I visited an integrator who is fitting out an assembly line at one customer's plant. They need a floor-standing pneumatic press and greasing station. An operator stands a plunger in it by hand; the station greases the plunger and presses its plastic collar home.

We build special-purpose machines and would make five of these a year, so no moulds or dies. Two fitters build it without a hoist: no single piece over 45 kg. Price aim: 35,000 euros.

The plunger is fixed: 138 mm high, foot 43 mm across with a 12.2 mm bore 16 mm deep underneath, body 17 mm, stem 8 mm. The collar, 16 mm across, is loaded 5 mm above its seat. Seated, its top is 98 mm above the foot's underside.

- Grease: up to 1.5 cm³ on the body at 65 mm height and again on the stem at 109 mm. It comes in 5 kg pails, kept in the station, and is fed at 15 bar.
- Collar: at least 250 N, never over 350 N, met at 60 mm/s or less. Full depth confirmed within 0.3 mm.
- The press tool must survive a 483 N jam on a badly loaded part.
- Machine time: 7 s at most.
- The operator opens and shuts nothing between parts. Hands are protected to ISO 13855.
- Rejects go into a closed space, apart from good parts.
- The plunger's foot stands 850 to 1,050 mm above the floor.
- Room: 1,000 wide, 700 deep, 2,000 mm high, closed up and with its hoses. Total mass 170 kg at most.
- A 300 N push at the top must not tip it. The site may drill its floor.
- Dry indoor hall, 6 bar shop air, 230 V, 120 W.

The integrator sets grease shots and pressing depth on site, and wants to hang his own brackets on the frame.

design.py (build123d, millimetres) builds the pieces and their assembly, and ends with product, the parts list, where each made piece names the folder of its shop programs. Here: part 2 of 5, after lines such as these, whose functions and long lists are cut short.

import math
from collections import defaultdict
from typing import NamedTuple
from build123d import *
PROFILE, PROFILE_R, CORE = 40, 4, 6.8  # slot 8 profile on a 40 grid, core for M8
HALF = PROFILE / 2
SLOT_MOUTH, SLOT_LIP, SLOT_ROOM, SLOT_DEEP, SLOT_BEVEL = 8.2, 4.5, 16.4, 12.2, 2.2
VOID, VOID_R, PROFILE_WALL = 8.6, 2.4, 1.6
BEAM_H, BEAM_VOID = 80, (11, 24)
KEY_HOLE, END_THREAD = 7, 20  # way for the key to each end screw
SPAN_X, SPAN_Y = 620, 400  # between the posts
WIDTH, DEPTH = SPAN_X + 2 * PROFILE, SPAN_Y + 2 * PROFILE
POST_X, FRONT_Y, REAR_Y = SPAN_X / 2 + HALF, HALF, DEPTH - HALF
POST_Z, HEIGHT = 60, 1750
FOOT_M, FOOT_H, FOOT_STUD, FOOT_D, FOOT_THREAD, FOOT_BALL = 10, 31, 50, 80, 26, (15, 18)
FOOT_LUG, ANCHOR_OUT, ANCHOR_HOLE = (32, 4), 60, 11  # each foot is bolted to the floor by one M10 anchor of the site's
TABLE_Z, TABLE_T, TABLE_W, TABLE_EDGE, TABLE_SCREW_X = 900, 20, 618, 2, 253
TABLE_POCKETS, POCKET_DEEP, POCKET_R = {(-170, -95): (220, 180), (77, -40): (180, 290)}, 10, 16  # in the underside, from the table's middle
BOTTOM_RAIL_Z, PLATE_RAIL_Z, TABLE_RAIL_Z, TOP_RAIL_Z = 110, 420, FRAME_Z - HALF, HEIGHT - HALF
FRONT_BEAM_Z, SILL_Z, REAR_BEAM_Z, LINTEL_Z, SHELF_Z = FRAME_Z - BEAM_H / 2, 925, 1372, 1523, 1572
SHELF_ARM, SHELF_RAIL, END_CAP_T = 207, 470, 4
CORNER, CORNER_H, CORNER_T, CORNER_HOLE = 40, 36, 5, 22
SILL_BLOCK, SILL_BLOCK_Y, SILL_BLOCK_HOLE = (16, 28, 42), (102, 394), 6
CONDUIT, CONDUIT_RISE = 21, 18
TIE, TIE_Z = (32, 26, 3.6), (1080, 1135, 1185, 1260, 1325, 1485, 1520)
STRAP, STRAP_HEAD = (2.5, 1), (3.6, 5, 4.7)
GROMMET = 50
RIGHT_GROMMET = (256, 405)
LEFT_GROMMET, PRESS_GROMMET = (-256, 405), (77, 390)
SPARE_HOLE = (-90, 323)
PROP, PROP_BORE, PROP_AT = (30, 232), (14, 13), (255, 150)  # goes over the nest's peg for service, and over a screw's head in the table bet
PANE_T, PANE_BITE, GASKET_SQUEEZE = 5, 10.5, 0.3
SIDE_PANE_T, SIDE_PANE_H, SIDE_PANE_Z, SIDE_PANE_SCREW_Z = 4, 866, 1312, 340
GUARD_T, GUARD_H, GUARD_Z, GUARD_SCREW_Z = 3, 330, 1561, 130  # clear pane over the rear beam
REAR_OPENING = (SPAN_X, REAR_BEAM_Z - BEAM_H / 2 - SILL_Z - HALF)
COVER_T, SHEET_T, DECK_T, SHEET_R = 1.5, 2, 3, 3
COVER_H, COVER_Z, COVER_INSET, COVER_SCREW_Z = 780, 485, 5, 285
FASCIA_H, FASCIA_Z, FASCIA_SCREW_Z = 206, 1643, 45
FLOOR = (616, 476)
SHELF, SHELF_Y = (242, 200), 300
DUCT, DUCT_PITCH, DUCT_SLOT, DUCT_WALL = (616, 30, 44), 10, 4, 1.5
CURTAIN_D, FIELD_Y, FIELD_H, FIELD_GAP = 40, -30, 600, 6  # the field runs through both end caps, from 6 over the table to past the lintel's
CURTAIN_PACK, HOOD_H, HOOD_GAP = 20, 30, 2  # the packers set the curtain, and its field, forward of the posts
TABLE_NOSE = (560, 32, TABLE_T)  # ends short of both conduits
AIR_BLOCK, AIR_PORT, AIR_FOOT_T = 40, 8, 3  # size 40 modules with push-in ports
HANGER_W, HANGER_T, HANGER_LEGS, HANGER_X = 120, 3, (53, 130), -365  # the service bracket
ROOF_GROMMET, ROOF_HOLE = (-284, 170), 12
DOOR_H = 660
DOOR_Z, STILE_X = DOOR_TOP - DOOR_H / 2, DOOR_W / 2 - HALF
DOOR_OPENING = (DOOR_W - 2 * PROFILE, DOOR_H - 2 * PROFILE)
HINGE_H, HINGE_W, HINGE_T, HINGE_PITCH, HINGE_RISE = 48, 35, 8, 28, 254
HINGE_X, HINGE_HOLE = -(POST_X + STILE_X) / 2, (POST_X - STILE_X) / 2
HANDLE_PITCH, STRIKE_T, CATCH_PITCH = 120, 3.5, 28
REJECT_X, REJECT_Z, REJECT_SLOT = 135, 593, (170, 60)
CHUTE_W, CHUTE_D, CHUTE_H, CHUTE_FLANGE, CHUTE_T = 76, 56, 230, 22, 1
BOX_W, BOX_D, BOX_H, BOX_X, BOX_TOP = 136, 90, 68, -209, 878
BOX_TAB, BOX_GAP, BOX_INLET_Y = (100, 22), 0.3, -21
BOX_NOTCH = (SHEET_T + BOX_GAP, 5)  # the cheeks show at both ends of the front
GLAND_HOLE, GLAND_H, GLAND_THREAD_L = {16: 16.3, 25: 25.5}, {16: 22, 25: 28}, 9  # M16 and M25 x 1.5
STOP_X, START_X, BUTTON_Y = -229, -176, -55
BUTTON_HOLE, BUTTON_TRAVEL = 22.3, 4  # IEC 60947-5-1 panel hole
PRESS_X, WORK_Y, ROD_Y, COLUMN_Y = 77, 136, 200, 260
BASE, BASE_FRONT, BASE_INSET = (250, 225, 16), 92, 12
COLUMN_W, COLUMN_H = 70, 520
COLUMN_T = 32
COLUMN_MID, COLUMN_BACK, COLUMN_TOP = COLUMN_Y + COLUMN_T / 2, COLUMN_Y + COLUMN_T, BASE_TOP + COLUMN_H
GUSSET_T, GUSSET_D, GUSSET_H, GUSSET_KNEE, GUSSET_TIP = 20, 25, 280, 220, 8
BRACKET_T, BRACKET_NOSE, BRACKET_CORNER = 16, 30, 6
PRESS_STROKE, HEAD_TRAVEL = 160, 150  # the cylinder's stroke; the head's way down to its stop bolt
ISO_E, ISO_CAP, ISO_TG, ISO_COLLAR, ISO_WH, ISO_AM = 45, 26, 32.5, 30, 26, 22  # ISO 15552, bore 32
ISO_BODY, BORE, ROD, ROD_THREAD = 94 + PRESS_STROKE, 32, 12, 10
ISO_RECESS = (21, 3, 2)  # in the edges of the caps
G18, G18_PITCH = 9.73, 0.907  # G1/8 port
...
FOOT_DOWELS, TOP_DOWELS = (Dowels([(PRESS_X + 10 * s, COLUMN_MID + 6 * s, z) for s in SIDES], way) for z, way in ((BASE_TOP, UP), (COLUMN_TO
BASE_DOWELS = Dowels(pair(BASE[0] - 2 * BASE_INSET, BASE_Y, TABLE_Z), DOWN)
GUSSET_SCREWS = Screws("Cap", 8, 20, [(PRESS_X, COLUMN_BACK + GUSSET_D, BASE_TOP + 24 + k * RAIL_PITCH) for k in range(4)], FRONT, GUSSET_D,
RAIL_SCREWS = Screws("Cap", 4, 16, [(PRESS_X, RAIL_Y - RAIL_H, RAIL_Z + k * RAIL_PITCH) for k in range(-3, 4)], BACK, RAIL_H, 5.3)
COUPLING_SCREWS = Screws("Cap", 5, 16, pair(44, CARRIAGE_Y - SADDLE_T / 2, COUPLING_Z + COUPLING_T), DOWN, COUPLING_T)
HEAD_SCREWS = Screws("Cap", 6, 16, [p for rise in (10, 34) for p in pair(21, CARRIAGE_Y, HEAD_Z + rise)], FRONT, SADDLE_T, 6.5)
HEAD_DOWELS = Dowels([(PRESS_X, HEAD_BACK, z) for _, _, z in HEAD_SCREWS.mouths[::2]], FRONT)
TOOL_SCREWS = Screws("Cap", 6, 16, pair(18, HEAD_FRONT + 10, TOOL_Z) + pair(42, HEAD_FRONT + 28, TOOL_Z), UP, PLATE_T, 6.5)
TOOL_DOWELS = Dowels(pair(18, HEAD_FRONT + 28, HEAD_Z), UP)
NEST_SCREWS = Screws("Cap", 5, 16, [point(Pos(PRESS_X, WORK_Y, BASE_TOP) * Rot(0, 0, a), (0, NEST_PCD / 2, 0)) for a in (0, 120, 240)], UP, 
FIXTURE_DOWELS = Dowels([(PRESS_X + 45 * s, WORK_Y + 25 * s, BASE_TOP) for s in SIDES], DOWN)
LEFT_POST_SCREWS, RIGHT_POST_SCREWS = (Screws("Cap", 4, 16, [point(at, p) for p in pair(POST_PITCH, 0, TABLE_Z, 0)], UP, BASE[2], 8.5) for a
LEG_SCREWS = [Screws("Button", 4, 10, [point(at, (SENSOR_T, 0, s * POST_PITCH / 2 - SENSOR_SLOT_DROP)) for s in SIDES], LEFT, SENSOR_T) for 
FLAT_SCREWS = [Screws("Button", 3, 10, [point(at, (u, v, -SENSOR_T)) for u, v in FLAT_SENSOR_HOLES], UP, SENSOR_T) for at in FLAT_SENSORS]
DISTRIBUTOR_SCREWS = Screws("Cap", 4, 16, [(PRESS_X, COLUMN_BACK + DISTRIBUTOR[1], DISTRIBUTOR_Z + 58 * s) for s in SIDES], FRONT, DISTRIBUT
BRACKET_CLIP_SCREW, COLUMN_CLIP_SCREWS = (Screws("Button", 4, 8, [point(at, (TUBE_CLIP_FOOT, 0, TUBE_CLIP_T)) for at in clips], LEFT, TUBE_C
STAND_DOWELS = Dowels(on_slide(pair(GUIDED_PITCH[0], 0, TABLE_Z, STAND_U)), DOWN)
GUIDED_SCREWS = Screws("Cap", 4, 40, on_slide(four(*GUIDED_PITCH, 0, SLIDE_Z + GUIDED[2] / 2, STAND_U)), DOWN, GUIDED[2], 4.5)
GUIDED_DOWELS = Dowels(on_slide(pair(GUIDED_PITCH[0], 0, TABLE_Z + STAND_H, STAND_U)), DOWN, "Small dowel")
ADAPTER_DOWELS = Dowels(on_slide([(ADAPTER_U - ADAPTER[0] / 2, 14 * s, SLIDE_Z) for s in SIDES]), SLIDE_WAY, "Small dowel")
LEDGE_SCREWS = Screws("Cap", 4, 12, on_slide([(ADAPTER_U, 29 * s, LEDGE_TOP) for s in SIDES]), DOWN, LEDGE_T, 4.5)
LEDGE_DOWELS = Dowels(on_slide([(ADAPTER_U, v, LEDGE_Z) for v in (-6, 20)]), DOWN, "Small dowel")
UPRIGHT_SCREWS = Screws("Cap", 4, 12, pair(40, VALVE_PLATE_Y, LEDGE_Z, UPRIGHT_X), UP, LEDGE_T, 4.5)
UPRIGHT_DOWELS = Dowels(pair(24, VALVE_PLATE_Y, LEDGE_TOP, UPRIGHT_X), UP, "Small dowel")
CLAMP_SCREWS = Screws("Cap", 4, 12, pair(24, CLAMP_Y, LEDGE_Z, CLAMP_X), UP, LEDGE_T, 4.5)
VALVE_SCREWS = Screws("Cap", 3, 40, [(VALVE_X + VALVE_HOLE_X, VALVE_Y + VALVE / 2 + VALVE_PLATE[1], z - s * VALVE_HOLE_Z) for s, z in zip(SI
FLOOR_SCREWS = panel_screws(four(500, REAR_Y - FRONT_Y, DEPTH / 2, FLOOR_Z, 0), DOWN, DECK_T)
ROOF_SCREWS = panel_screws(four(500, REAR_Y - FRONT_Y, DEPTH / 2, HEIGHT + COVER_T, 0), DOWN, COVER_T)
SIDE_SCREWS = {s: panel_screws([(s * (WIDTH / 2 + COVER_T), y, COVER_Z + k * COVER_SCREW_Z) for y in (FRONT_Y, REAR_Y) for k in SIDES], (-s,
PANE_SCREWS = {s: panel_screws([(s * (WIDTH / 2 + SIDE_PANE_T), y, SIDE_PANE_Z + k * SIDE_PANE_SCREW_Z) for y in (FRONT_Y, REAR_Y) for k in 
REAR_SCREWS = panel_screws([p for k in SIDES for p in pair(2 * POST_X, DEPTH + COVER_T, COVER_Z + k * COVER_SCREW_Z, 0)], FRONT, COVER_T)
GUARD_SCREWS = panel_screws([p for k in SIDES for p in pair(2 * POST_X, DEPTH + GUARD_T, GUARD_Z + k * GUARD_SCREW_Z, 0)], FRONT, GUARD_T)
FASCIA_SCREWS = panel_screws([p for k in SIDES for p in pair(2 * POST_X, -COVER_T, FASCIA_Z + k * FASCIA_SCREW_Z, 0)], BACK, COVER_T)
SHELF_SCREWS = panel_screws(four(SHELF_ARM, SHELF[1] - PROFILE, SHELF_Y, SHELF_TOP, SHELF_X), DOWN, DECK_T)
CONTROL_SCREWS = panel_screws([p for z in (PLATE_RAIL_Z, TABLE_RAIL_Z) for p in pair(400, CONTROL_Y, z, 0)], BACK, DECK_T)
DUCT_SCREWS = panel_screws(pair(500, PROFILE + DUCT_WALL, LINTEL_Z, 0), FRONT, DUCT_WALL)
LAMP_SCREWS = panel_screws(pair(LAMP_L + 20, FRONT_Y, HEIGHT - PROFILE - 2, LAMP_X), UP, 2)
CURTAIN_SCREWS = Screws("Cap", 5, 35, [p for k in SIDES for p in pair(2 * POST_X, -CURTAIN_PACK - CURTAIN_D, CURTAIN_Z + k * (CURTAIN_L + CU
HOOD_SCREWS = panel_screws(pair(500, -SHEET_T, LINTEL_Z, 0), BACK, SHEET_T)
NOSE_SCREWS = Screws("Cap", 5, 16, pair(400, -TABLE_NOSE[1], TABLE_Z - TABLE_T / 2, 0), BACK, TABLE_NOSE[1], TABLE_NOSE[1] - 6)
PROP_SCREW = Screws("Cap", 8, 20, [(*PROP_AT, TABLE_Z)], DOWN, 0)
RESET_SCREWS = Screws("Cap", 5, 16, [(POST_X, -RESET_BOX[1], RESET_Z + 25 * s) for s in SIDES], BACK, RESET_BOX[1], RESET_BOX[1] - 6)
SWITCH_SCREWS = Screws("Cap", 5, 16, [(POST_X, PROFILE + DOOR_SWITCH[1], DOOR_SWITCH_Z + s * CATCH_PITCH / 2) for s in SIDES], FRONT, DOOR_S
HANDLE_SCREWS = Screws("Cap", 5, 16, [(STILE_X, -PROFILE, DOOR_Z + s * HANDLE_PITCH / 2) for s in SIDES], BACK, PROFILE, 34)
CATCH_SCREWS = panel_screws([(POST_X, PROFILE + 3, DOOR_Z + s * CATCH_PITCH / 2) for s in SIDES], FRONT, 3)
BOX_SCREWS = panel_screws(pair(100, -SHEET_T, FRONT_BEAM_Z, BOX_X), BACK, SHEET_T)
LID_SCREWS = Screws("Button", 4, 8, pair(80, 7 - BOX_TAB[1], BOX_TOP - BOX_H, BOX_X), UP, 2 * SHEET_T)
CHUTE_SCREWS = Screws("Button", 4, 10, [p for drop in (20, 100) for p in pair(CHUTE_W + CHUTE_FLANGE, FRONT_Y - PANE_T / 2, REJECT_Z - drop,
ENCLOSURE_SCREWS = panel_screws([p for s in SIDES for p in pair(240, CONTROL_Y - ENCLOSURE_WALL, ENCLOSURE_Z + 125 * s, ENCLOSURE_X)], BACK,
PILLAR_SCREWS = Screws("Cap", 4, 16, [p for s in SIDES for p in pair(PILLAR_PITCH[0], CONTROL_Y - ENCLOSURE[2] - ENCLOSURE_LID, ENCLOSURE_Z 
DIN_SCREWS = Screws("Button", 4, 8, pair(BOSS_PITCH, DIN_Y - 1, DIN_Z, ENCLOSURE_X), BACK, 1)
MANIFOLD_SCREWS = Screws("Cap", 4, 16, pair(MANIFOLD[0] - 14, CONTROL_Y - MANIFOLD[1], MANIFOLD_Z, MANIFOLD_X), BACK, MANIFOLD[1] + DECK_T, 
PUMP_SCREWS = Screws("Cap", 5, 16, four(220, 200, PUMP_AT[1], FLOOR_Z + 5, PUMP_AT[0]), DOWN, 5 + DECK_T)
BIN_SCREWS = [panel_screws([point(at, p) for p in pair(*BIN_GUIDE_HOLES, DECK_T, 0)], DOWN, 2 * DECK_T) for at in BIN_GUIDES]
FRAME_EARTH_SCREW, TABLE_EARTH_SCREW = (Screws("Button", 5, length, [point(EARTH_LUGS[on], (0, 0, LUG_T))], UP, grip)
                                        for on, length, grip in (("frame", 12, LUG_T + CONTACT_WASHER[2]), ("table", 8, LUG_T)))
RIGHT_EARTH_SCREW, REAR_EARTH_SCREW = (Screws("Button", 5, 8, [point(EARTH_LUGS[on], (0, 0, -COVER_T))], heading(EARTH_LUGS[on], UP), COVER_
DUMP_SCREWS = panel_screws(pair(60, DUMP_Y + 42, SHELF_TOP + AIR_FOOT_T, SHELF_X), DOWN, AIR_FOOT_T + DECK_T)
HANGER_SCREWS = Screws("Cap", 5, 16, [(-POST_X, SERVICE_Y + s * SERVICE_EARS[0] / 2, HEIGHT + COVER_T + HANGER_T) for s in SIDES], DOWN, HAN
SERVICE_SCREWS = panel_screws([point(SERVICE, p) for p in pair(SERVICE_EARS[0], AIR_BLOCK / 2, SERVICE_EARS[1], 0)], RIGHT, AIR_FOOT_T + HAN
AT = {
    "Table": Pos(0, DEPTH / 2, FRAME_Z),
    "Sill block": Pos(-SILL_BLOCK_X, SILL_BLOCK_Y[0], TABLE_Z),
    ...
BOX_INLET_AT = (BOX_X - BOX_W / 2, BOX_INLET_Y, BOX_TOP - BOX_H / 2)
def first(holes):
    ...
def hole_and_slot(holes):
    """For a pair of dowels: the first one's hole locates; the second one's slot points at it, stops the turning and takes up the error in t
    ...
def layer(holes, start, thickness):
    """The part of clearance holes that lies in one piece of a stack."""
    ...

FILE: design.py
HOLES = {name: [h.within(AT[name]) for h in holes] for name, holes in {
    "Table": [TABLE_SCREWS.clear(), BASE_SCREWS.tapped(TABLE_T), BLOCK_SCREWS.tapped(TABLE_T), STAND_SCREWS.tapped(TABLE_T), TABLE_EARTH_SCREW.tapped(),
              BASE_DOWELS.through(TABLE_T, 1), STAND_DOWELS.through(TABLE_T, 1),
              Holes([(*SPARE_HOLE, TABLE_Z)], DOWN, 8, TABLE_T, "tap", pitch=PITCH[8]), PROP_SCREW.tapped(TABLE_T), NOSE_SCREWS.tapped(),
              Holes([(*at, TABLE_Z) for at in (LEFT_GROMMET, PRESS_GROMMET, RIGHT_GROMMET)], DOWN, GROMMET, TABLE_T, "mill")],
    "Sill block": [first(BLOCK_SCREWS.clear()), first(SILL_SCREWS[-1].clear())],
    "Base plate": [BASE_SCREWS.clear(), FOOT_SCREWS.clear(), LEFT_POST_SCREWS.clear(), RIGHT_POST_SCREWS.clear(), TRAY_SCREWS.tapped(BASE[2]), layer(FOOT_DOWELS.through(BASE[2], 1), -BASE[2], BASE[2]), FIXTURE_DOWELS.blind(),
                   *hole_and_slot(BASE_DOWELS.blind(-1))],
    "Column": [FOOT_SCREWS.tapped(), TOP_SCREWS.tapped(), FOOT_DOWELS.blind(), TOP_DOWELS.blind(), GUSSET_SCREWS.tapped(), RAIL_SCREWS.tapped(), STOP_SCREWS.tapped(), DISTRIBUTOR_SCREWS.tapped(),
               COLUMN_CLIP_SCREWS.tapped()],
    "Gusset": [GUSSET_SCREWS.clear()],
    "Cylinder bracket": [TOP_SCREWS.clear(), CYLINDER_SCREWS.clear(), *hole_and_slot(TOP_DOWELS.blind(-1)), BRACKET_CLIP_SCREW.tapped(),
                         Holes([(PRESS_X, ROD_Y, CYLINDER_Z)], DOWN, ISO_COLLAR, BRACKET_T, "mill")],
    "Coupling plate": [SEAT_SCREWS.clear(), COUPLING_SCREWS.clear(), Holes([(PRESS_X, ROD_Y, COUPLING_Z + COUPLING_T)], DOWN, ROD_THREAD, COUPLING_T, "tap", pitch=1.25)],
    "Slide plate": [UPPER_SCREWS.clear(), COUPLING_SCREWS.tapped()],
    "Head plate": [LOWER_SCREWS.clear(), HEAD_SCREWS.clear(), *hole_and_slot(HEAD_DOWELS.through(SADDLE_T))],
    "Head block": [HEAD_SCREWS.tapped(), HEAD_DOWELS.blind(), HOLDER_SCREWS.tapped(), FLANGE_SCREWS.tapped(), TOOL_SCREWS.tapped(), TOOL_DOWELS.blind()],
    "Tool holder": [HOLDER_SCREWS.clear()],
    "Tool plate": [TOOL_SCREWS.clear(), *hole_and_slot(TOOL_DOWELS.through(PLATE_T)),
                   Holes([(PRESS_X, WORK_Y, TOOL_Z)], UP, SOCKET, PLATE_T, "ream"), Holes([(PRESS_X, PAD_Y, TOOL_Z)], UP, PAD_PIN, PLATE_T, "ream"),
                   Holes([(PRESS_X - HOLDER[0] / 2, WORK_Y, TOOL_Z + PLATE_T / 2)], RIGHT, 5, (HOLDER[0] - SOCKET) / 2 + 1, "tap", pitch=PITCH[5], counterbore=(6, 20))],
    "Stop block": [STOP_SCREWS.clear(), Holes([(PRESS_X, PAD_Y, STOP_BLOCK_TOP)], DOWN, 8, STOP_BLOCK[2], "tap", pitch=1)],
    "Fixture plate": [layer(NEST_SCREWS.clear(), 0, FIXTURE[2]), layer(TRAY_SCREWS.clear(), TRAY_T, FIXTURE[2]), *hole_and_slot(FIXTURE_DOWELS.through(FIXTURE[2])),
                      Holes([(PRESS_X, WORK_Y, TRAY_Z)], DOWN, NEST_SPIGOT, FIXTURE[2], "ream")],
    "Tray": [layer(NEST_SCREWS.clear(), FIXTURE[2], TRAY_T), layer(TRAY_SCREWS.clear(), 0, TRAY_T), Holes([(PRESS_X, WORK_Y, TRAY_Z)], UP, NEST_SPIGOT + 2, TRAY_T)],
    "Nest": [NEST_SCREWS.tapped()],
    "Left sensor post": [LEFT_POST_SCREWS.tapped(), *(s.tapped() for s in LEG_SCREWS)],
    "Right sensor post": [RIGHT_POST_SCREWS.tapped(), *(s.tapped(RIGHT_POST[1]) for s in SLIM_SCREWS.values())],
    "Sensor bracket": [FLAT_SCREWS[0].clear()],
    "Slide stand": [GUIDED_SCREWS.tapped(), *hole_and_slot(GUIDED_DOWELS.blind())],
    "Slide adapter": [ADAPTER_SCREWS.clear(), *hole_and_slot(ADAPTER_DOWELS.blind()), LEDGE_SCREWS.tapped(), LEDGE_DOWELS.blind()],
    "Valve ledge": [LEDGE_SCREWS.clear(), *hole_and_slot(LEDGE_DOWELS.through(LEDGE_T)), UPRIGHT_SCREWS.clear(), *hole_and_slot(UPRIGHT_DOWELS.through(LEDGE_T)), CLAMP_SCREWS.clear()],
    "Valve plate": [UPRIGHT_SCREWS.tapped(), UPRIGHT_DOWELS.blind(), layer(VALVE_SCREWS.clear(), 0, VALVE_PLATE[1]), OUTER_VALVE_SCREWS.tapped(VALVE_PLATE[1]),
                    Holes([(VALVE_X + VALVE_PORTS[1], VALVE_Y + VALVE / 2, z) for z in VALVE_Z], BACK, FITTING_HOLE, VALVE_PLATE[1])],
    "Clamp block": [CLAMP_SCREWS.tapped(), Holes([(CLAMP_X, CLAMP_Y - CLAMP[1] / 2, VALVE_Z[0])], BACK, 6, CLAMP[1], "tap", pitch=PITCH[6])],
    "Link block": [VALVE_SCREWS.tapped()],
    "Bay floor": [FLOOR_SCREWS.clear(), PUMP_SCREWS.clear(), *(layer(s.clear(), DECK_T, DECK_T) for s in BIN_SCREWS)],
    "Bin guide": [layer(BIN_SCREWS[0].clear(), 0, DECK_T)],
    "Roof": [ROOF_SCREWS.clear(), layer(HANGER_SCREWS.clear(), HANGER_T, COVER_T), Holes([AT["Roof grommet"].position], DOWN, ROOF_HOLE, COVER_T)],
    "Service bracket": [layer(HANGER_SCREWS.clear(), 0, HANGER_T), layer(SERVICE_SCREWS.clear(), AIR_FOOT_T, HANGER_T)],
    "Shelf": [SHELF_SCREWS.clear(), DUMP_SCREWS.clear()],
    "Left cover": [SIDE_SCREWS[-1].clear()],
    "Right cover": [SIDE_SCREWS[1].clear(), RIGHT_EARTH_SCREW.clear()],
    "Side pane": [PANE_SCREWS[1].clear()],
    "Rear cover": [REAR_SCREWS.clear(), REAR_EARTH_SCREW.clear()],
    "Rear guard": [GUARD_SCREWS.clear()],
    "Curtain packer": [layer(CURTAIN_SCREWS._replace(mouths=CURTAIN_SCREWS.mouths[1::2]).clear(), CURTAIN_D, CURTAIN_PACK)],
    "Curtain hood": [HOOD_SCREWS.clear()],
    "Table nose": [NOSE_SCREWS.clear()],
    "Service prop": [Holes([(*PROP_AT, TABLE_Z)], UP, *PROP_BORE, blind=True)],
    "Fascia": [FASCIA_SCREWS.clear()],
    "Control plate": [CONTROL_SCREWS.clear(), layer(ENCLOSURE_SCREWS.clear(), ENCLOSURE_WALL, DECK_T), layer(MANIFOLD_SCREWS.clear(), MANIFOLD[1], DECK_T)],
    "Door pane": [layer(CHUTE_SCREWS.clear(), 0, PANE_T)],
    "Reject chute": [layer(CHUTE_SCREWS.clear(), PANE_T, CHUTE_T)],
    "Button box": [layer(LID_SCREWS.clear(), 0, SHEET_T), Holes([(x, BUTTON_Y, BOX_TOP) for x in (STOP_X, START_X)], DOWN, BUTTON_HOLE, SHEET_T)],
    "Button box back": [BOX_SCREWS.clear(), Holes([BOX_INLET_AT], RIGHT, GLAND_HOLE[25], SHEET_T), layer(LID_SCREWS.clear(), SHEET_T, SHEET_T)],
    "Guide rail": [RAIL_SCREWS.clear()],
    "Guided cylinder": [GUIDED_SCREWS.clear(), GUIDED_DOWELS.blind(-1)],
    "Guided rods": [ADAPTER_DOWELS.blind(-1)],
    "Sensor distributor": [DISTRIBUTOR_SCREWS.clear()],
    "Cable duct": [DUCT_SCREWS.clear()],
    "Lamp": [LAMP_SCREWS.clear()],
    "Reset box": [RESET_SCREWS.clear()],
    "Door switch": [SWITCH_SCREWS.clear()],
    "Door handle": [HANDLE_SCREWS.clear()],
    "Magnetic catch": [CATCH_SCREWS.clear()],
    "Control box": [layer(ENCLOSURE_SCREWS.clear(), 0, ENCLOSURE_WALL), PILLAR_SCREWS.tapped(), DIN_SCREWS.tapped(BOSS_H + 1), Holes([ISOLATOR.position], LEFT, BUTTON_HOLE, ENCLOSURE_WALL),
                    *(Holes([at.position], heading(at, DOWN), GLAND_HOLE[m], ENCLOSURE_WALL) for _, m, at in ENTRIES.values())],
    "Control box lid": [PILLAR_SCREWS.clear()],
    "DIN rail": [DIN_SCREWS.clear()],
    "Valve manifold": [MANIFOLD_SCREWS.clear()],
    "Grease pump": [PUMP_SCREWS.clear()],
    "Air service unit": [SERVICE_SCREWS.clear()],
    "Dump valve": [DUMP_SCREWS.clear()],
}.items()}


def end_threads(length, cores=(0,)):
    """M8 in the cores at both ends of a profile that lies along z about its middle."""
    return [Holes([(0, y, s * length / 2) for y in cores], Vector(0, 0, -s), 8, END_THREAD, "tap", pitch=PITCH[8]) for s in SIDES]


def post_holes(cross_levels):
    side_levels = (BOTTOM_RAIL_Z, TABLE_RAIL_Z, SILL_Z, TOP_RAIL_Z)
    return [Holes([(-HALF, 0, z - POST_Z) for z in (BOTTOM_RAIL_Z, *cross_levels, SHELF_Z, TOP_RAIL_Z)], Vector(RIGHT), KEY_HOLE, PROFILE),
            Holes([(0, -HALF, z - POST_Z) for z in side_levels], Vector(BACK), KEY_HOLE, PROFILE),
            Holes([(0, 0, 0)], Vector(UP), FOOT_M, FOOT_THREAD, "tap", True, PITCH[FOOT_M])]


HOLES.update({
    "Front post": post_holes((FRONT_BEAM_Z - HALF, FRONT_BEAM_Z + HALF, LINTEL_Z)),
    "Rear post": post_holes((PLATE_RAIL_Z, TABLE_RAIL_Z, SILL_Z, REAR_BEAM_Z - HALF, REAR_BEAM_Z + HALF)),
    "Deep beam": end_threads(SPAN_X, (-HALF, HALF)),
    "Cross rail": end_threads(SPAN_X),
    "Side rail": end_threads(SPAN_Y),
    "Shelf arm": end_threads(SHELF_ARM)[:1],
    "Shelf rail": end_threads(SHELF_RAIL)[1:],
    "Door rail": end_threads(DOOR_OPENING[0]),
    "Door stile": [Holes([(-HALF, 0, s * (DOOR_H / 2 - HALF)) for s in SIDES], Vector(RIGHT), KEY_HOLE, PROFILE)],
})


def along(way, *points):
    """Places at these points whose z runs along way."""
    return Locations(*[Plane(Vector(p), z_dir=Vector(way)).location for p in points])


def drill(name):
    """Cuts that piece's holes in the part that is being built."""
    for h in HOLES.get(name, ()):
        if h.kind == "slot":
            with BuildSketch(*[Plane(p, x_dir=h.lengthwise, z_dir=h.way) for p in h.mouths]) as slot:
                SlotCenterToCenter(DOWEL_SLOT, h.d)
            extrude(slot.sketch, amount=h.depth, dir=h.way, mode=Mode.SUBTRACT)
            continue
        with along(h.way, *h.mouths):
            Cylinder(h.d / 2, h.depth, align=ON, mode=Mode.SUBTRACT)
            if h.counterbore:
                Cylinder(h.counterbore[0] / 2, h.counterbore[1], align=ON, mode=Mode.SUBTRACT)
            if h.blind:
                Cylinder(h.pilot / 2, h.pilot_depth, align=ON, mode=Mode.SUBTRACT)
                with Locations((0, 0, h.pilot_depth)):
                    Cone(h.pilot / 2, 0, h.pilot / 2 / math.tan(math.radians(DRILL_POINT / 2)), align=ON, mode=Mode.SUBTRACT)


def outline(points, plane=Plane.XY):
    with BuildSketch(plane) as sketch:
        with BuildLine():
            Polyline(*points, close=True)
        make_face()
    return sketch.sketch


def mirrored(points):
    """A whole outline from its right half."""
    return points + [(-x, y) for x, y in reversed(points)]


# ================================================================ made pieces: frame
def profile_section(height=PROFILE):
    """Slot 8 profile, 40 wide; the deep one has three slots in each wide face."""
    slot = outline(mirrored([(SLOT_MOUTH / 2, 1), (SLOT_MOUTH / 2, -SLOT_LIP), (SLOT_ROOM / 2, -SLOT_LIP), (SLOT_ROOM / 2, SLOT_BEVEL - SLOT_DEEP), (SLOT_ROOM / 2 - SLOT_BEVEL, -SLOT_DEEP)]))
    deep = height > PROFILE
    with BuildSketch() as section:
        RectangleRounded(PROFILE, height, PROFILE_R)
        with Locations(*[Location((0, s * height / 2), 90 - 90 * s) for s in SIDES], *[Location((s * HALF, y), -90 * s) for s in SIDES for y in ((-HALF, 0, HALF) if deep else (0,))]):
            add(slot, mode=Mode.SUBTRACT)
        with GridLocations(PROFILE - VOID - 2 * PROFILE_WALL, height - VOID - 2 * PROFILE_WALL, 2, 2):
            RectangleRounded(VOID, VOID, VOID_R, mode=Mode.SUBTRACT)
        with GridLocations(0, PROFILE, 1, 1 + deep):
            Circle(CORE / 2, mode=Mode.SUBTRACT)
        if deep:
            RectangleRounded(*BEAM_VOID, VOID_R, mode=Mode.SUBTRACT)
    return section.sketch


def profile(name, length, height=PROFILE, centred=True):
    with BuildPart() as bar:
        extrude(profile_section(height), amount=length / 2 if centred else length, dir=UP, both=centred)
        drill(name)
    return bar.part


def make_front_post():
    return profile("Front post", HEIGHT - POST_Z, centred=False)


def make_rear_post():
    return profile("Rear post", HEIGHT - POST_Z, centred=False)


def make_deep_beam():
    return profile("Deep beam", SPAN_X, BEAM_H)


def make_cross_rail():
    return profile("Cross rail", SPAN_X)


def make_side_rail():
    return profile("Side rail", SPAN_Y)


def make_shelf_arm():
    return profile("Shelf arm", SHELF_ARM)


def make_shelf_rail():
    return profile("Shelf rail", SHELF_RAIL)


def make_door_stile():
    return profile("Door stile", DOOR_H)


def make_door_rail():
    return profile("Door rail", DOOR_OPENING[0])


def pane(opening):
    with BuildPart() as sheet:
        Box(opening[0] + 2 * PANE_BITE, opening[1] + 2 * PANE_BITE, PANE_T, align=ON)
    return sheet.part


def make_side_pane():
    return block("Side pane", (DEPTH - 2 * COVER_INSET, SIDE_PANE_H, SIDE_PANE_T))


def make_rear_guard():
    return block("Rear guard", (WIDTH - 2 * COVER_INSET, GUARD_H, GUARD_T))


def make_rear_pane():
    return pane(REAR_OPENING)


def make_door_pane():
    with BuildPart() as sheet:
        add(pane(DOOR_OPENING))
        with BuildSketch(), Locations((REJECT_X, REJECT_Z - DOOR_Z)):
            SlotOverall(*REJECT_SLOT, rotation=90)  # rejected parts go in here
        extrude(amount=PANE_T, mode=Mode.SUBTRACT)
        drill("Door pane")
    return sheet.part


GASKET = mirrored([(SLOT_MOUTH / 2, -SLOT_DEEP), (SLOT_MOUTH / 2, 0), (PANE_T / 2 - GASKET_SQUEEZE, 0), (PANE_T / 2 - GASKET_SQUEEZE, -PANE_BITE)])  # a U in the slot, round the pane's edge


def gasket(length):
    with BuildPart() as strip:
        extrude(outline(GASKET), amount=length / 2, both=True)
    return strip.part


def make_rear_gasket():
    return gasket(REAR_OPENING[0] + 2 * SLOT_DEEP)


def make_rear_upright_gasket():
    return gasket(REAR_OPENING[1])


def make_door_gasket():
    return gasket(DOOR_OPENING[0] + 2 * SLOT_DEEP)


def make_door_upright_gasket():
    return gasket(DOOR_OPENING[1])


# ================================================================ made pieces: sheet metal
def flat_sheet(name, width, height, thickness):
    with BuildPart() as sheet:
        with BuildSketch():
            RectangleRounded(width, height, SHEET_R)
        extrude(amount=thickness)
        drill(name)
    return sheet.part


def make_bay_floor():
    return flat_sheet("Bay floor", *FLOOR, DECK_T)


def make_roof():
    return flat_sheet("Roof", WIDTH, DEPTH, COVER_T)


def make_shelf():
    return flat_sheet("Shelf", *SHELF, DECK_T)


def make_left_cover():
    return flat_sheet("Left cover", DEPTH - 2 * COVER_INSET, COVER_H, COVER_T)


WINDOW_AT = (ISOLATOR_Y - DEPTH / 2, WINDOW_Z - COVER_Z)


def make_right_cover():
    with BuildPart() as cover:
        add(flat_sheet("Right cover", DEPTH - 2 * COVER_INSET, COVER_H, COVER_T))
        with BuildSketch(), Locations(WINDOW_AT):
            RectangleRounded(*WINDOW, SHEET_R)  # round the isolator and the mains gland
        extrude(amount=COVER_T, mode=Mode.SUBTRACT)
    return cover.part


def make_rear_cover():
    return flat_sheet("Rear cover", WIDTH - 2 * COVER_INSET, COVER_H, COVER_T)


def make_fascia():
    return flat_sheet("Fascia", WIDTH - 2 * COVER_INSET, FASCIA_H, COVER_T)


def make_control_plate():
    return flat_sheet("Control plate", *CONTROL_PLATE, DECK_T)

def folded(middle, t, plane):
    """Section of a sheet that is bent square along this middle line, with an inside radius of one thickness."""
    points = [Vector(p) for p in middle]
    normals = [(b - a).normalized().rotate(Axis.Z, 90) * (t / 2) for a, b in zip(points, points[1:])]
    offsets = [normals[0], *(a + b for a, b in zip(normals, normals[1:])), normals[-1]]
    with BuildSketch(plane) as section:
        with BuildLine():
            Polyline(*[p + o for p, o in zip(points, offsets)], *[p - o for p, o in zip(points[::-1], offsets[::-1])], close=True)
        make_face()
        for p, o, a, b in zip(points[1:], offsets[1:], normals, normals[1:]):
            inward = o * math.copysign(1, a.cross(b).Z)
            fillet(section.vertices().sort_by_distance(p + inward)[0], t)
            fillet(section.vertices().sort_by_distance(p - inward)[0], 2 * t)
    return section.sketch


def make_tray():
    length, width, height = TRAY
    with BuildPart() as tray:
        for plane, across, long in ((Plane.XZ, length, width), (Plane.YZ, width, length)):
            extrude(folded(mirrored([((across - TRAY_T) / 2, height), ((across - TRAY_T) / 2, TRAY_T / 2)]), TRAY_T, plane), amount=long / 2 - TRAY_RELIEF, both=True)
        drill("Tray")
    return tray.part


def make_reject_chute():
    side = (CHUTE_W - CHUTE_T) / 2
    with BuildPart() as chute:
        extrude(folded(mirrored([(CHUTE_W / 2 + CHUTE_FLANGE, CHUTE_T / 2), (side, CHUTE_T / 2), (side, CHUTE_D - CHUTE_T / 2)]), CHUTE_T, Plane.XY), amount=CHUTE_H / 2, both=True)
        drill("Reject chute")
    return chute.part


def make_button_box():
    front, top = SHEET_T / 2 - BOX_D, (BOX_H - SHEET_T) / 2
    with BuildPart() as box:
        extrude(folded([(-BOX_GAP, top), (front, top), (front, -top), (-BOX_GAP, -top)], SHEET_T, Plane.YZ), amount=BOX_W / 2, both=True)
        with Locations(*pair(BOX_W - BOX_NOTCH[0], -BOX_D, 0, 0)):
            Box(*BOX_NOTCH, BOX_H, align=BEHIND, mode=Mode.SUBTRACT)
        drill("Button box")
    return box.part


BOX_INSIDE = BOX_H - 2 * SHEET_T
BOX_RELIEF = (3, 7)  # beside the tab


def make_button_box_back():
    floor = -BOX_INSIDE / 2
    with BuildPart() as back:
        extrude(folded(mirrored([((BOX_W - SHEET_T) / 2, -BOX_D), ((BOX_W - SHEET_T) / 2, -SHEET_T / 2)]), SHEET_T, Plane.XY), amount=BOX_INSIDE / 2 - BOX_GAP, both=True)
        chamfer(back.edges().filter_by(Axis.X).group_by(Axis.Y)[0], SHEET_T)
        with Locations((0, 0, floor)):
            Box(BOX_TAB[0] + 2 * BOX_RELIEF[0], 4 * SHEET_T, BOX_RELIEF[1], align=ON, mode=Mode.SUBTRACT)
        extrude(folded([(-SHEET_T / 2, floor + BOX_RELIEF[1]), (-SHEET_T / 2, floor + SHEET_T / 2), (-BOX_TAB[1], floor + SHEET_T / 2)], SHEET_T, Plane.YZ), amount=BOX_TAB[0] / 2, both=True)
        drill("Button box back")
    return back.part


def make_sensor_bracket():
    middle = SENSOR_T / 2
    with BuildPart() as bracket:
        extrude(folded([(middle, -SENSOR_LEG), (middle, -middle), (SENSOR_SEAT[0][0], -middle)], SENSOR_T, Plane.XZ), amount=LEFT_POST[1] / 2, both=True)
        extrude(outline(SENSOR_SEAT), amount=SENSOR_T, dir=DOWN)
        with BuildSketch(Plane.YZ), Locations((0, -SENSOR_SLOT_DROP)):
            SlotOverall(*SENSOR_SLOT, rotation=90)
        extrude(amount=SENSOR_T, mode=Mode.SUBTRACT)
        drill("Sensor bracket")
    return bracket.part


def make_service_bracket():
    middle = HANGER_T / 2
    with BuildPart() as bracket:
        extrude(folded([(middle, -HANGER_LEGS[1]), (middle, -middle), (HANGER_LEGS[0], -middle)], HANGER_T, Plane.XZ), amount=HANGER_W / 2, both=True)
        drill("Service bracket")
    return bracket.part


def make_bin_guide():
    (length, foot, height), middle = BIN_GUIDE, DECK_T / 2
    with BuildPart() as guide:
        extrude(folded([(middle, height), (middle, middle), (foot, middle)], DECK_T, Plane.YZ), amount=length / 2, both=True)
        drill("Bin guide")
    return guide.part


def make_curtain_hood():
    middle, reach = SHEET_T / 2, CURTAIN_PACK + CURTAIN_D
    with BuildPart() as hood:
        extrude(folded([(-middle, HOOD_H), (-middle, middle), (-reach, middle)], SHEET_T, Plane.YZ), amount=WIDTH / 2 - COVER_INSET, both=True)
        drill("Curtain hood")
    return hood.part


# ================================================================ made pieces: plates and blocks
def block(name, size, chamfered=None):
    """A block on z = 0 with its holes; chamfered: the way that the face with chamfered edges looks."""
    with BuildPart() as part:
        Box(*size, align=ON)
        if chamfered:
            chamfer(part.faces().sort_by(Axis((0, 0, 0), chamfered))[-1].edges(), EDGE)
        drill(name)
    return part.part


def plate(name, points, thickness):
    with BuildPart() as part:
        extrude(outline(points), amount=thickness, dir=UP)
        chamfer(part.faces().sort_by(Axis.Z)[-1].edges(), EDGE)
        drill(name)
    return part.part


def make_table():
    with BuildPart() as table:
        Box(TABLE_W, DEPTH, TABLE_T, align=ON)
        chamfer(table.edges().group_by(Axis.Z)[-1].sort_by(Axis.Y)[0], TABLE_EDGE)
        with BuildSketch():
            for middle, size in TABLE_POCKETS.items():
                with Locations(middle):
                    RectangleRounded(*size, POCKET_R)
        extrude(amount=POCKET_DEEP, mode=Mode.SUBTRACT)
        drill("Table")
    return table.part


def make_sill_block():
    return block("Sill block", SILL_BLOCK)


def make_curtain_packer():
    return block("Curtain packer", (CURTAIN_PACK, CURTAIN_PACK, FIELD_H))


def make_table_nose():
    return block("Table nose", TABLE_NOSE, UP)


def make_base_plate():
    return block("Base plate", BASE, UP)


def make_column():
    with BuildPart() as column:
        Box(COLUMN_W, COLUMN_T, COLUMN_H, align=ON)
        with Locations((REGISTER_PLAY / 2, (REGISTER - COLUMN_T) / 2, 0)):
            Box(RAIL_W + REGISTER_PLAY, REGISTER, COLUMN_H, align=ON, mode=Mode.SUBTRACT)
        drill("Column")
    return column.part


def make_gusset():
    with BuildPart() as gusset:
        extrude(outline([(0, 0), (GUSSET_D, 0), (GUSSET_D, GUSSET_KNEE), (GUSSET_TIP, GUSSET_H), (0, GUSSET_H)], Plane.YZ), amount=GUSSET_T / 2, both=True)
        drill("Gusset")
    return gusset.part


def make_cylinder_bracket():
    half = COLUMN_W / 2
    return plate("Cylinder bracket", mirrored([(half - BRACKET_CORNER, -BRACKET_NOSE), (half, BRACKET_CORNER - BRACKET_NOSE), (half, COLUMN_BACK - ROD_Y)]), BRACKET_T)


def make_coupling_plate():
    return plate("Coupling plate", mirrored([(COUPLING_W / 2, -COUPLING_NOSE), (COUPLING_W / 2, CARRIAGE_Y - ROD_Y)]), COUPLING_T)


def saddle(name, width, height):
    """An upright plate whose back is grooved for a carriage."""
    with BuildPart() as part:
        with BuildSketch():
            Rectangle(width, SADDLE_T + REGISTER, align=BEHIND[:2])
            with Locations((REGISTER_PLAY / 2, SADDLE_T)):
                Rectangle(CARRIAGE_W + REGISTER_PLAY, REGISTER, align=BEHIND[:2], mode=Mode.SUBTRACT)
        extrude(amount=height)
        drill(name)
    return part.part


def make_slide_plate():
    return saddle("Slide plate", COUPLING_W, SLIDE_PLATE_H)


def make_head_plate():
    return saddle("Head plate", HEAD_PLATE_W, HEAD_PLATE_H)


def make_head_block():
    return block("Head block", HEAD_BLOCK, UP)


def make_tool_holder():
    return block("Tool holder", HOLDER, FRONT)


def make_tool_plate():
    half = HOLDER[0] / 2
    return plate("Tool plate", mirrored([(half - TOOL_CORNER, -TOOL_NOSE), (half, TOOL_CORNER - TOOL_NOSE), (half, HEAD_FRONT - WORK_Y), (HEAD_PLATE_W / 2, TOOL_TAIL)]), PLATE_T)


def make_stop_block():
    return block("Stop block", STOP_BLOCK)


def make_fixture_plate():
    return block("Fixture plate", FIXTURE)


def make_left_sensor_post():
    return block("Left sensor post", LEFT_POST)


def make_right_sensor_post():
    with BuildPart() as post:
        Box(*RIGHT_POST, align=ON)
        with Locations(SLIM_SEATS[-1] * Pos(0, 0, RIGHT_POST[2])):
            Box(2 * RIGHT_POST[0], RIGHT_POST[1], SLIM_SEAT_L, align=(Align.MIN, Align.MAX, Align.MAX), mode=Mode.SUBTRACT)
        drill("Right sensor post")
    return post.part


def make_slide_stand():
    with BuildPart() as stand:
        with BuildSketch():
            Rectangle(STAND_L, STAND_W)
            with GridLocations(*STAND_PITCH, 2, 2):
                SlotCenterToCenter(STAND_SET, CLEARANCE[6], mode=Mode.SUBTRACT)
        extrude(amount=STAND_FOOT)
        Box(STAND_L, STAND_WEB, STAND_H, align=ON)
        Box(STAND_L, *KEYWAY, align=ON, mode=Mode.SUBTRACT)
        drill("Slide stand")
    return stand.part


def make_slide_adapter():
    return block("Slide adapter", ADAPTER)


def make_valve_ledge():
    nose, tail, half = ADAPTER_U + ADAPTER[0] / 2, ADAPTER_U - ADAPTER[0] / 2, ADAPTER[1] / 2
    left, front = CLAMP_X - CLAMP[0] / 2, CLAMP_Y - CLAMP[1] / 2
    corners = [(left, front), (left + CLAMP[0], front), *[(p.X, p.Y) for p in on_slide([(nose, -half), (nose, half), (tail, half)])], (left, LEDGE_BACK)]
    return plate("Valve ledge", [(x - VALVE_X, y - VALVE_Y) for x, y in corners], LEDGE_T)


def make_valve_plate():
    return block("Valve plate", VALVE_PLATE)


def make_clamp_block():
    return block("Clamp block", CLAMP, FRONT)


def make_link_block():
    return block("Link block", LINK, FRONT)


# ================================================================ made pieces: turned; outlines are (radius, z)
LEAD, UNDERCUT = 0.5, 0.5  # lead-in chamfer; radius of the grinding relief


def turned(points, name=None):
    with BuildPart() as part:
        revolve(outline(points, Plane.XZ), Axis.Z)
        drill(name)
    return part.part


def make_nest():
    spigot, peg, rim, top = (NEST_SPIGOT - SLIP) / 2, NEST_PEG / 2, NEST_D / 2, NEST_H + NEST_PEG_L
    return turned([(0, -NEST_SPIGOT_L), (spigot - LEAD, -NEST_SPIGOT_L), (spigot, LEAD - NEST_SPIGOT_L), (spigot, 0), (rim, 0), (rim, NEST_H - NEST_EDGE), (rim - NEST_EDGE, NEST_H),
                   (peg, NEST_H), (peg, NEST_H + NEST_LAND), (NEST_TIP / 2, top), (0, top)], "Nest")


def relieved(points, shank):
    """A hardened pin with a round relief between its shank and its head."""
    with BuildPart() as pin:
        with BuildSketch(Plane.XZ):
            add(outline(points))
            with Locations((shank, UNDERCUT)):
                Circle(UNDERCUT, mode=Mode.SUBTRACT)
        revolve(axis=Axis.Z)
    return pin.part


def make_punch():
    bore, shank = PUNCH_BORE / 2, (SOCKET - SLIP) / 2
    return relieved([(bore, PUNCH_LEAD - PUNCH_LIP), (bore + PUNCH_LEAD, -PUNCH_LIP), (PUNCH_D / 2, -PUNCH_LIP), (PUNCH_D / 2, 0),
                     (shank, 0), (shank, PLATE_T - LEAD), (shank - LEAD, PLATE_T), (bore, PLATE_T)], shank)


def make_stop_pad():
    pin = (PAD_PIN + PAD_TIGHT) / 2
    return relieved([(0, -PAD_T), (PAD_D / 2, -PAD_T), (PAD_D / 2, 0), (pin, 0), (pin, PAD_PIN_L - LEAD), (pin - LEAD, PAD_PIN_L), (0, PAD_PIN_L)], pin)


def make_nozzle(length=NOZZLE_L):
    bore, thread, neck, tube, collar = NOZZLE_BORE / 2, NOZZLE_THREAD / 2, NOZZLE_RELIEF[0] / 2, NOZZLE_D / 2, NOZZLE_COLLAR / 2
    with BuildPart() as nozzle:
        revolve(outline([(bore, -NOZZLE_THREAD_L), (neck, -NOZZLE_THREAD_L), (thread, thread - neck - NOZZLE_THREAD_L), (thread, -NOZZLE_RELIEF[1]), (neck, -NOZZLE_RELIEF[1]), (neck, 0), (collar, 0),
                         (collar, NOZZLE_COLLAR_L), (tube, NOZZLE_COLLAR_L), (tube, length - LEAD), (tube - LEAD, length), (bore, length)], Plane.XZ), Axis.Z)
        with GridLocations(0, NOZZLE_AF + NOZZLE_COLLAR, 1, 2):
            Box(NOZZLE_COLLAR, NOZZLE_COLLAR, NOZZLE_COLLAR_L, align=ON, mode=Mode.SUBTRACT)  # spanner flats
    return nozzle.part


def make_long_nozzle():
    return make_nozzle(LONG_NOZZLE_L)


def make_service_prop():
    rim, top = PROP[0] / 2, PROP[1]
    return turned([(0, 0), (rim - LEAD, 0), (rim, LEAD), (rim, top - LEAD), (rim - LEAD, top), (0, top)], "Service prop")


# ================================================================ bought pieces: fasteners and frame fittings
def hexagon(across_flats, z=0):
    with BuildSketch(Plane.XY.offset(z)) as sketch:
        RegularPolygon(across_flats / 2, 6, major_radius=False)
    return sketch.sketch


def make_screw(kind, m, length):
    d, h, key = HEADS[kind][m]
    with BuildPart() as screw:
        Cylinder(m / 2, length, align=UNDER)
        chamfer(screw.edges().sort_by(Axis.Z)[0], min(0.6, 0.12 * m))
        if kind == "Cap":
            Cylinder(d / 2, h, align=ON)
            chamfer(screw.edges().sort_by(Axis.Z)[-1], m / 12)
        elif kind == "Button":
            with BuildSketch(Plane.XZ):
                with BuildLine():
                    Polyline((0.6 * key, h), (0, h), (0, 0), (d / 2, 0), (d / 2, 0.15 * h))
                    RadiusArc((0.6 * key, h), (d / 2, 0.15 * h), 0.55 * d)
                make_face()
            revolve(axis=Axis.Z)
        elif kind == "Sunk":
            Cone(m / 2, d / 2, h, align=UNDER)
        if kind == "Hex":
            extrude(hexagon(key), amount=h)
        else:
            extrude(hexagon(key, 0 if kind == "Sunk" else h), amount=-0.55 * (h or m), mode=Mode.SUBTRACT)
    return screw.part


CLAMP_SCREW_L, NYLON_D, NYLON_OUT = 10, 3, 1.6


def make_clamp_screw():
    with BuildPart() as screw:
        with Locations((0, 0, NYLON_OUT)):
            Cylinder(3, CLAMP_SCREW_L - NYLON_OUT, align=ON)
        add(make_clamp_screw_tip(), mode=Mode.SUBTRACT)
        extrude(hexagon(3, CLAMP_SCREW_L), amount=-3.5, mode=Mode.SUBTRACT)
    return screw.part


def make_clamp_screw_tip():
    with BuildPart() as tip:
        Cylinder(NYLON_D / 2, NYLON_D, align=ON)
    return tip.part


def make_washer(size=WASHER):
    with BuildPart() as washer:
        Cylinder(size[1] / 2, size[2], align=ON)
        Hole(size[0] / 2)
    return washer.part


def make_nut(m, across_flats, height):
    with BuildPart() as nut:
        extrude(hexagon(across_flats), amount=height)
        Hole(m / 2)
    return nut.part


def make_dowel(name):
    d, length = DOWEL_SIZES[name]
    with BuildPart() as dowel:
        Cylinder(d / 2, length, align=ON)
        chamfer(dowel.edges().filter_by(GeomType.CIRCLE), d / 10)
    return dowel.part


NUT_BALL = 3.5


def make_slot_nut(m):
    with BuildPart() as nut:
        extrude(outline(mirrored([(3.9, 1.2), (3.9, 0), (6.75, 0), (6.75, -4), (4.35, -6.4)]), Plane.YZ), amount=11, both=True)
        Cylinder(m / 2, 20, mode=Mode.SUBTRACT)
        with Locations((7.5, 0, SLOT_LIP - SLOT_DEEP + NUT_BALL / 2)):
            Sphere(NUT_BALL / 2)  # sprung against the slot's floor, it keeps the nut where it is put
    return nut.part


def make_foot_stud():
    with BuildPart() as stud:
        Cylinder(FOOT_M / 2, FOOT_STUD, align=ON)
        chamfer(stud.edges().sort_by(Axis.Z)[-1], 1)
        extrude(hexagon(17), amount=-7)
        Cylinder(4.5, FOOT_BALL[1], align=UNDER)
        with Locations((0, 0, -FOOT_BALL[1])):
            Sphere(FOOT_BALL[0] / 2)
    return stud.part


def make_foot_base():
    with BuildPart() as base:
        revolve(outline([(0, -FOOT_H), (FOOT_D / 2, -FOOT_H), (FOOT_D / 2, FOOT_LUG[1] - FOOT_H), (14, 7 - FOOT_H), (11, -13), (0, -13)], Plane.XZ), Axis.Z)
        with BuildSketch(Plane.XY.offset(-FOOT_H)):
            with Locations((ANCHOR_OUT / 2, 0)):
                SlotCenterToCenter(ANCHOR_OUT, FOOT_LUG[0])
            with Locations((ANCHOR_OUT, 0)):
                Circle(ANCHOR_HOLE / 2, mode=Mode.SUBTRACT)
        extrude(amount=FOOT_LUG[1])
        with Locations((0, 0, -FOOT_BALL[1])):
            Sphere(FOOT_BALL[0] / 2, mode=Mode.SUBTRACT)
    return base.part


def make_corner_bracket():
    with BuildPart() as bracket:
        extrude(outline([(0, 0), (CORNER, 0), (CORNER, CORNER_T), (CORNER_T, CORNER), (0, CORNER)]), amount=CORNER_H / 2, both=True)
        with Locations((CORNER_T + CORNER / 2, CORNER_T + CORNER / 2)):
            Box(CORNER, CORNER, CORNER_H - 8, mode=Mode.SUBTRACT)
        for way, at in ((RIGHT, (0, CORNER_HOLE)), (BACK, (CORNER_HOLE, 0))):
            with along(way, at):
                Cylinder(CLEARANCE[8] / 2, CORNER_T, align=ON, mode=Mode.SUBTRACT)
    return bracket.part


def make_end_cap():
    with BuildPart() as cap:
        with BuildSketch():
            RectangleRounded(PROFILE, PROFILE, PROFILE_R)
            Circle(CLEARANCE[8] / 2, mode=Mode.SUBTRACT)
        extrude(amount=END_CAP_T)
    return cap.part


def make_grommet():
    bore, body = 22.8, GROMMET / 2 - 0.1
    with BuildPart() as grommet:
        revolve(outline([(bore, -TABLE_T - 4), (body - 0.6, -TABLE_T - 4), (body + 0.6, -TABLE_T - 0.1), (body, -TABLE_T - 0.1), (body, 0), (29.5, 0), (29.5, 2), (28, 4), (24, 4), (bore, 2)], Plane.XZ), Axis.Z)
        with Locations((0, 0, -2)), PolarLocations(body, 8):
            Box(8, 2, 2 * TABLE_T, align=UNDER, mode=Mode.SUBTRACT)  # between the snap fingers
    return grommet.part


def make_conduit_clip():
    with BuildPart() as clip:
        Box(28, 20, 30, align=ON)
        with Locations((0, 0, 30)):
            Box(32, 20, 3, align=ON)  # the lid
        with along(BACK, (0, 0, CONDUIT_RISE)):
            Cylinder(CONDUIT / 2 + 0.5, 20, mode=Mode.SUBTRACT)
        with Locations((0, 0, 33)):
            CounterBoreHole(CLEARANCE[5] / 2, 5.2, 30)
    return clip.part


def make_cable_tie():
    """The closed strap on its foot, which clips into the slot behind it."""
    with BuildPart() as tie:
        with BuildSketch():
            with Locations((-2, -TIE[1] / 2)):
                RectangleRounded(*TIE[:2], 5)
                RectangleRounded(TIE[0] - 2, TIE[1] - 2, 4, mode=Mode.SUBTRACT)
            add(outline(mirrored([(SLOT_MOUTH / 2, -1), (SLOT_MOUTH / 2, SLOT_LIP), (6, SLOT_LIP), (5, SLOT_LIP + 2)])))
        extrude(amount=TIE[2])
    return tie.part


def make_post_tie():
    width, depth, _ = LEFT_POST
    with BuildPart() as tie:
        with BuildSketch():
            RectangleRounded(width + 2 * STRAP[1], depth + 2 * STRAP[1], STRAP[1])
            with Locations((-width / 2, 0)):
                Rectangle(width, STRAP[1])  # its tail
            Rectangle(width, depth, mode=Mode.SUBTRACT)
        extrude(amount=STRAP[0] / 2, both=True)
        with Locations((-(width + STRAP_HEAD[0]) / 2, 0, 0)):
            Box(*STRAP_HEAD)
    return tie.part


def make_tube_clip(radius=TUBE_CLIP_R):
    with BuildPart() as clip:
        Box(TUBE_CLIP_FOOT + 5, TUBE_CLIP_W, TUBE_CLIP_T, align=(Align.MIN, Align.CENTER, Align.MIN))
        with along(BACK, (0, 0, radius + TUBE_CLIP_T)):
            Cylinder(radius + TUBE_CLIP_T, TUBE_CLIP_W)
            Cylinder(radius, TUBE_CLIP_W, mode=Mode.SUBTRACT)
        with Locations((TUBE_CLIP_FOOT, 0, 0)):
            Cylinder(CLEARANCE[4] / 2, TUBE_CLIP_T, align=ON, mode=Mode.SUBTRACT)
    return clip.part


LUG_END = (16, 0, 2.5)


def make_earth_lug():
    with BuildPart() as lug:
        with BuildSketch():
            Circle(5)
            Rectangle(10, 4, align=(Align.MIN, Align.CENTER))
            Circle(2.65, mode=Mode.SUBTRACT)
        extrude(amount=LUG_T)
        with along(LEFT, LUG_END):
            Cylinder(2.3, 8, align=ON)  # crimp barrel
    return lug.part


def make_cable_duct():
    length, depth, height = DUCT
    with BuildPart() as duct:
        Box(length, depth, height, align=BEHIND)
        with Locations((0, DUCT_WALL, 0)):
            Box(length, depth, height - 2 * DUCT_WALL, align=BEHIND, mode=Mode.SUBTRACT)
        with Locations((0, 5, 0)), GridLocations(DUCT_PITCH, 0, length // DUCT_PITCH, 1):
            Box(DUCT_SLOT, depth - 7, height, align=BEHIND, mode=Mode.SUBTRACT)
        drill("Cable duct")
    return duct.part


def hinge_leaf(side):
    """The knuckle's axis is z; the fixed leaf (side -1) has the outer knuckles and the pin."""
    middle = HINGE_H / 2
    with BuildPart() as leaf:
        with Locations((side * HINGE_W / 2, 0, 0)):
            Box(HINGE_W, HINGE_T, HINGE_H, align=BEHIND)
        fillet(leaf.edges().filter_by(Axis.Y).group_by(Axis.X)[-(side > 0)], 6)
        Cylinder(HINGE_T - 1, HINGE_H)
        if side < 0:
            Cylinder(HINGE_T + 0.5, middle, mode=Mode.SUBTRACT)
            Cylinder(2.95, HINGE_H)
        else:
            with Locations(*[(0, 0, s * (middle - 0.1)) for s in SIDES]):
                Cylinder(HINGE_T + 0.5, middle, mode=Mode.SUBTRACT)
            Cylinder(3, HINGE_H, mode=Mode.SUBTRACT)
        with along(FRONT, *[(side * HINGE_HOLE, 0, s * HINGE_PITCH / 2) for s in SIDES]):
            CounterBoreHole(CLEARANCE[5] / 2, COUNTERBORE[5] / 2, 5)
    return leaf.part


def make_frame_leaf():
    return hinge_leaf(-1)


def make_door_leaf():
    return hinge_leaf(1)


def make_door_handle():
    with BuildPart() as handle:
        Box(20, PROFILE, HANDLE_PITCH + 20, align=BEFORE)
        Box(20, PROFILE - 12, HANDLE_PITCH - 20, align=BEFORE, mode=Mode.SUBTRACT)
        fillet(handle.edges().filter_by(Axis.X).filter_by_position(Axis.Y, -PROFILE, -1), 4)
        drill("Door handle")
    return handle.part


def make_magnetic_catch():
    reach = STILE_X - POST_X - 12
    with BuildPart() as catch:
        extrude(outline([(15, 0), (15, 3), (-12, 3), (-12, 16), (reach, 16), (reach, STRIKE_T), (-18, STRIKE_T), (-18, 0)]), amount=23, both=True)
        drill("Magnetic catch")
    return catch.part


def make_strike_plate():
    with BuildPart() as strike:
        Box(20, STRIKE_T, 40, align=BEHIND)
        with along(BACK, (0, STRIKE_T, 0)):
            CounterSinkHole(CLEARANCE[5] / 2, HEADS["Sunk"][5][0] / 2, counter_sink_angle=90)
    return strike.part


def make_reject_bin():
    with BuildPart() as tub:
        for wall, mode in ((0, Mode.ADD), (2, Mode.SUBTRACT)):
            with BuildSketch(Plane.XY.offset(wall)):
                RectangleRounded(BIN[0] - 2 * wall, BIN[1] - 2 * wall, 12 - wall)
            extrude(amount=BIN[2] - wall, taper=-BIN_FLARE, mode=mode)  # its rim reaches under the chute
    return tub.part


# ================================================================ bought pieces: cylinders and guide; upright rods point to -z
SWITCH = (5, 5, 26)  # a magnetic switch in its groove
GROOVE_OFFSET, CAP_SCREW = 8, 14


def grooves(across):
    """Two switch grooves in each face of a square barrel."""
    with BuildSketch() as sketch:
        with PolarLocations((across - SWITCH[0]) / 2, 4), GridLocations(0, 2 * GROOVE_OFFSET, 1, 2):
            Rectangle(*SWITCH[:2])
    return sketch.sketch


def make_press_barrel():
    with BuildPart() as barrel:
        with BuildSketch(Plane.XY.offset(ISO_CAP)):
            RectangleRounded(ISO_E, ISO_E, 5)
            add(grooves(ISO_E), mode=Mode.SUBTRACT)
            Circle(BORE / 2, mode=Mode.SUBTRACT)
        extrude(amount=ISO_BODY - 2 * ISO_CAP)
        with GridLocations(ISO_TG, ISO_TG, 2, 2):
            Cylinder(3, ISO_BODY, align=ON, mode=Mode.SUBTRACT)  # for the caps' screws
    return barrel.part


def cylinder_cap(collar):
    with BuildPart() as cap:
        with BuildSketch():
            RectangleRounded(ISO_E, ISO_E, 4)
        extrude(amount=ISO_CAP)
        chamfer(cap.faces().sort_by(Axis.Z)[-1].edges(), 0.6)
        with GridLocations(0, ISO_E - ISO_RECESS[1], 1, 2):
            Box(*ISO_RECESS, align=ON, mode=Mode.SUBTRACT)
        Cylinder(ISO_COLLAR / 2 - 0.1, collar, align=UNDER)
        with GridLocations(ISO_TG, ISO_TG, 2, 2):
            Cylinder(3, ISO_CAP + CAP_SCREW, align=ON)  # sleeve screws into the barrel
            Cylinder(3, 16, align=ON, mode=Mode.SUBTRACT)
        with along(LEFT, (ISO_E / 2, 0, ISO_CAP / 2)):
            Cylinder(G18 / 2, 8, align=ON, mode=Mode.SUBTRACT)
            Cylinder(2, 14, align=ON, mode=Mode.SUBTRACT)
        with Locations((11, 0, ISO_CAP / 2)):
            Cylinder(2, ISO_CAP, align=ON, mode=Mode.SUBTRACT)  # from the port to the bore
        with along(LEFT, (ISO_E / 2, -9, ISO_CAP - 6)):
            Cylinder(2.5, 1.5, align=ON, mode=Mode.SUBTRACT)  # cushion screw
    return cap.part


def make_press_front_cap():
    with BuildPart() as cap:
        add(cylinder_cap(18))
        Cylinder(ROD / 2 + 0.05, 4 * ISO_CAP, mode=Mode.SUBTRACT)
    return cap.part


def make_press_rear_cap():
    return cylinder_cap(4)


def piston_rod(bore, d, m, piston_top, piston_l, shoulder, thread_l):
    with BuildPart() as rod:
        with Locations((0, 0, piston_top)):
            Cylinder(bore / 2 - 0.05, piston_l, align=UNDER)
            Cylinder(d / 2, piston_top - shoulder, align=UNDER)
        with Locations((0, 0, shoulder)):
            with GridLocations(2 * d - 1, 0, 2, 1):
                Box(d, d, 5, align=ON, mode=Mode.SUBTRACT)  # spanner flats
            Cylinder(m / 2, thread_l, align=UNDER)
        chamfer(rod.edges().group_by(Axis.Z)[0], 0.8)
    return rod.part


def make_press_rod():
    return piston_rod(BORE, ROD, ROD_THREAD, ISO_BODY - ISO_CAP, ISO_BODY - 2 * ISO_CAP - PRESS_STROKE, -ISO_WH, ISO_AM)


SEAT_CAP, SEAT_SWITCH = 11, (3, 4, 20)


def make_seating_cylinder():
    with BuildPart() as body:
        with BuildSketch():
            RectangleRounded(SEAT_E, SEAT_E, 4)
            with PolarLocations((SEAT_E - SEAT_SWITCH[0]) / 2, 3, 90, 270), GridLocations(0, 2 * GROOVE_OFFSET, 1, 2):
                Rectangle(*SEAT_SWITCH[:2], mode=Mode.SUBTRACT)
        extrude(amount=-SEAT_BODY)
        with Locations((0, 0, -SEAT_CAP)):
            Cylinder(SEAT_BORE / 2, SEAT_BODY - 2 * SEAT_CAP, align=UNDER, mode=Mode.SUBTRACT)
            Cylinder(SEAT_ROD / 2 + 0.05, SEAT_BODY, align=UNDER, mode=Mode.SUBTRACT)
        with GridLocations(SEAT_TG, SEAT_TG, 2, 2):
            Cylinder(2.5, 10, align=UNDER, mode=Mode.SUBTRACT)
        with along(LEFT, (SEAT_E / 2, 0, -SEAT_PORT), (SEAT_E / 2, 0, SEAT_PORT - SEAT_BODY)):
            Cylinder(2.5, 5, align=ON, mode=Mode.SUBTRACT)
            Cylinder(1, 11, align=ON, mode=Mode.SUBTRACT)
        with Locations((10, 0, -SEAT_BODY / 2)):
            Cylinder(1.25, SEAT_BODY - 2 * SEAT_PORT + 3, mode=Mode.SUBTRACT)  # from the ports to the bore
    return body.part


def make_seating_rod():
    return piston_rod(SEAT_BORE, SEAT_ROD, SEAT_THREAD, -SEAT_CAP - SEAT_STROKE, SEAT_BODY - 2 * SEAT_CAP - SEAT_STROKE, -SEAT_BODY - SEAT_WH - SEAT_STROKE, SEAT_AM)


def make_switch(size):
    with BuildPart() as switch:
        Box(*size)
    return switch.part


def joint_body(m, deep):
    with BuildPart() as joint:
        Cylinder(JOINT_D / 2, 19, align=ON)
        chamfer(joint.edges().sort_by(Axis.Z)[-1], 2)
        Cylinder(7, JOINT_L, align=ON)
        extrude(hexagon(17, JOINT_L), amount=-8)
        with Locations((0, 0, JOINT_L)):
            Cylinder(m / 2, deep, align=UNDER, mode=Mode.SUBTRACT)
    return joint.part
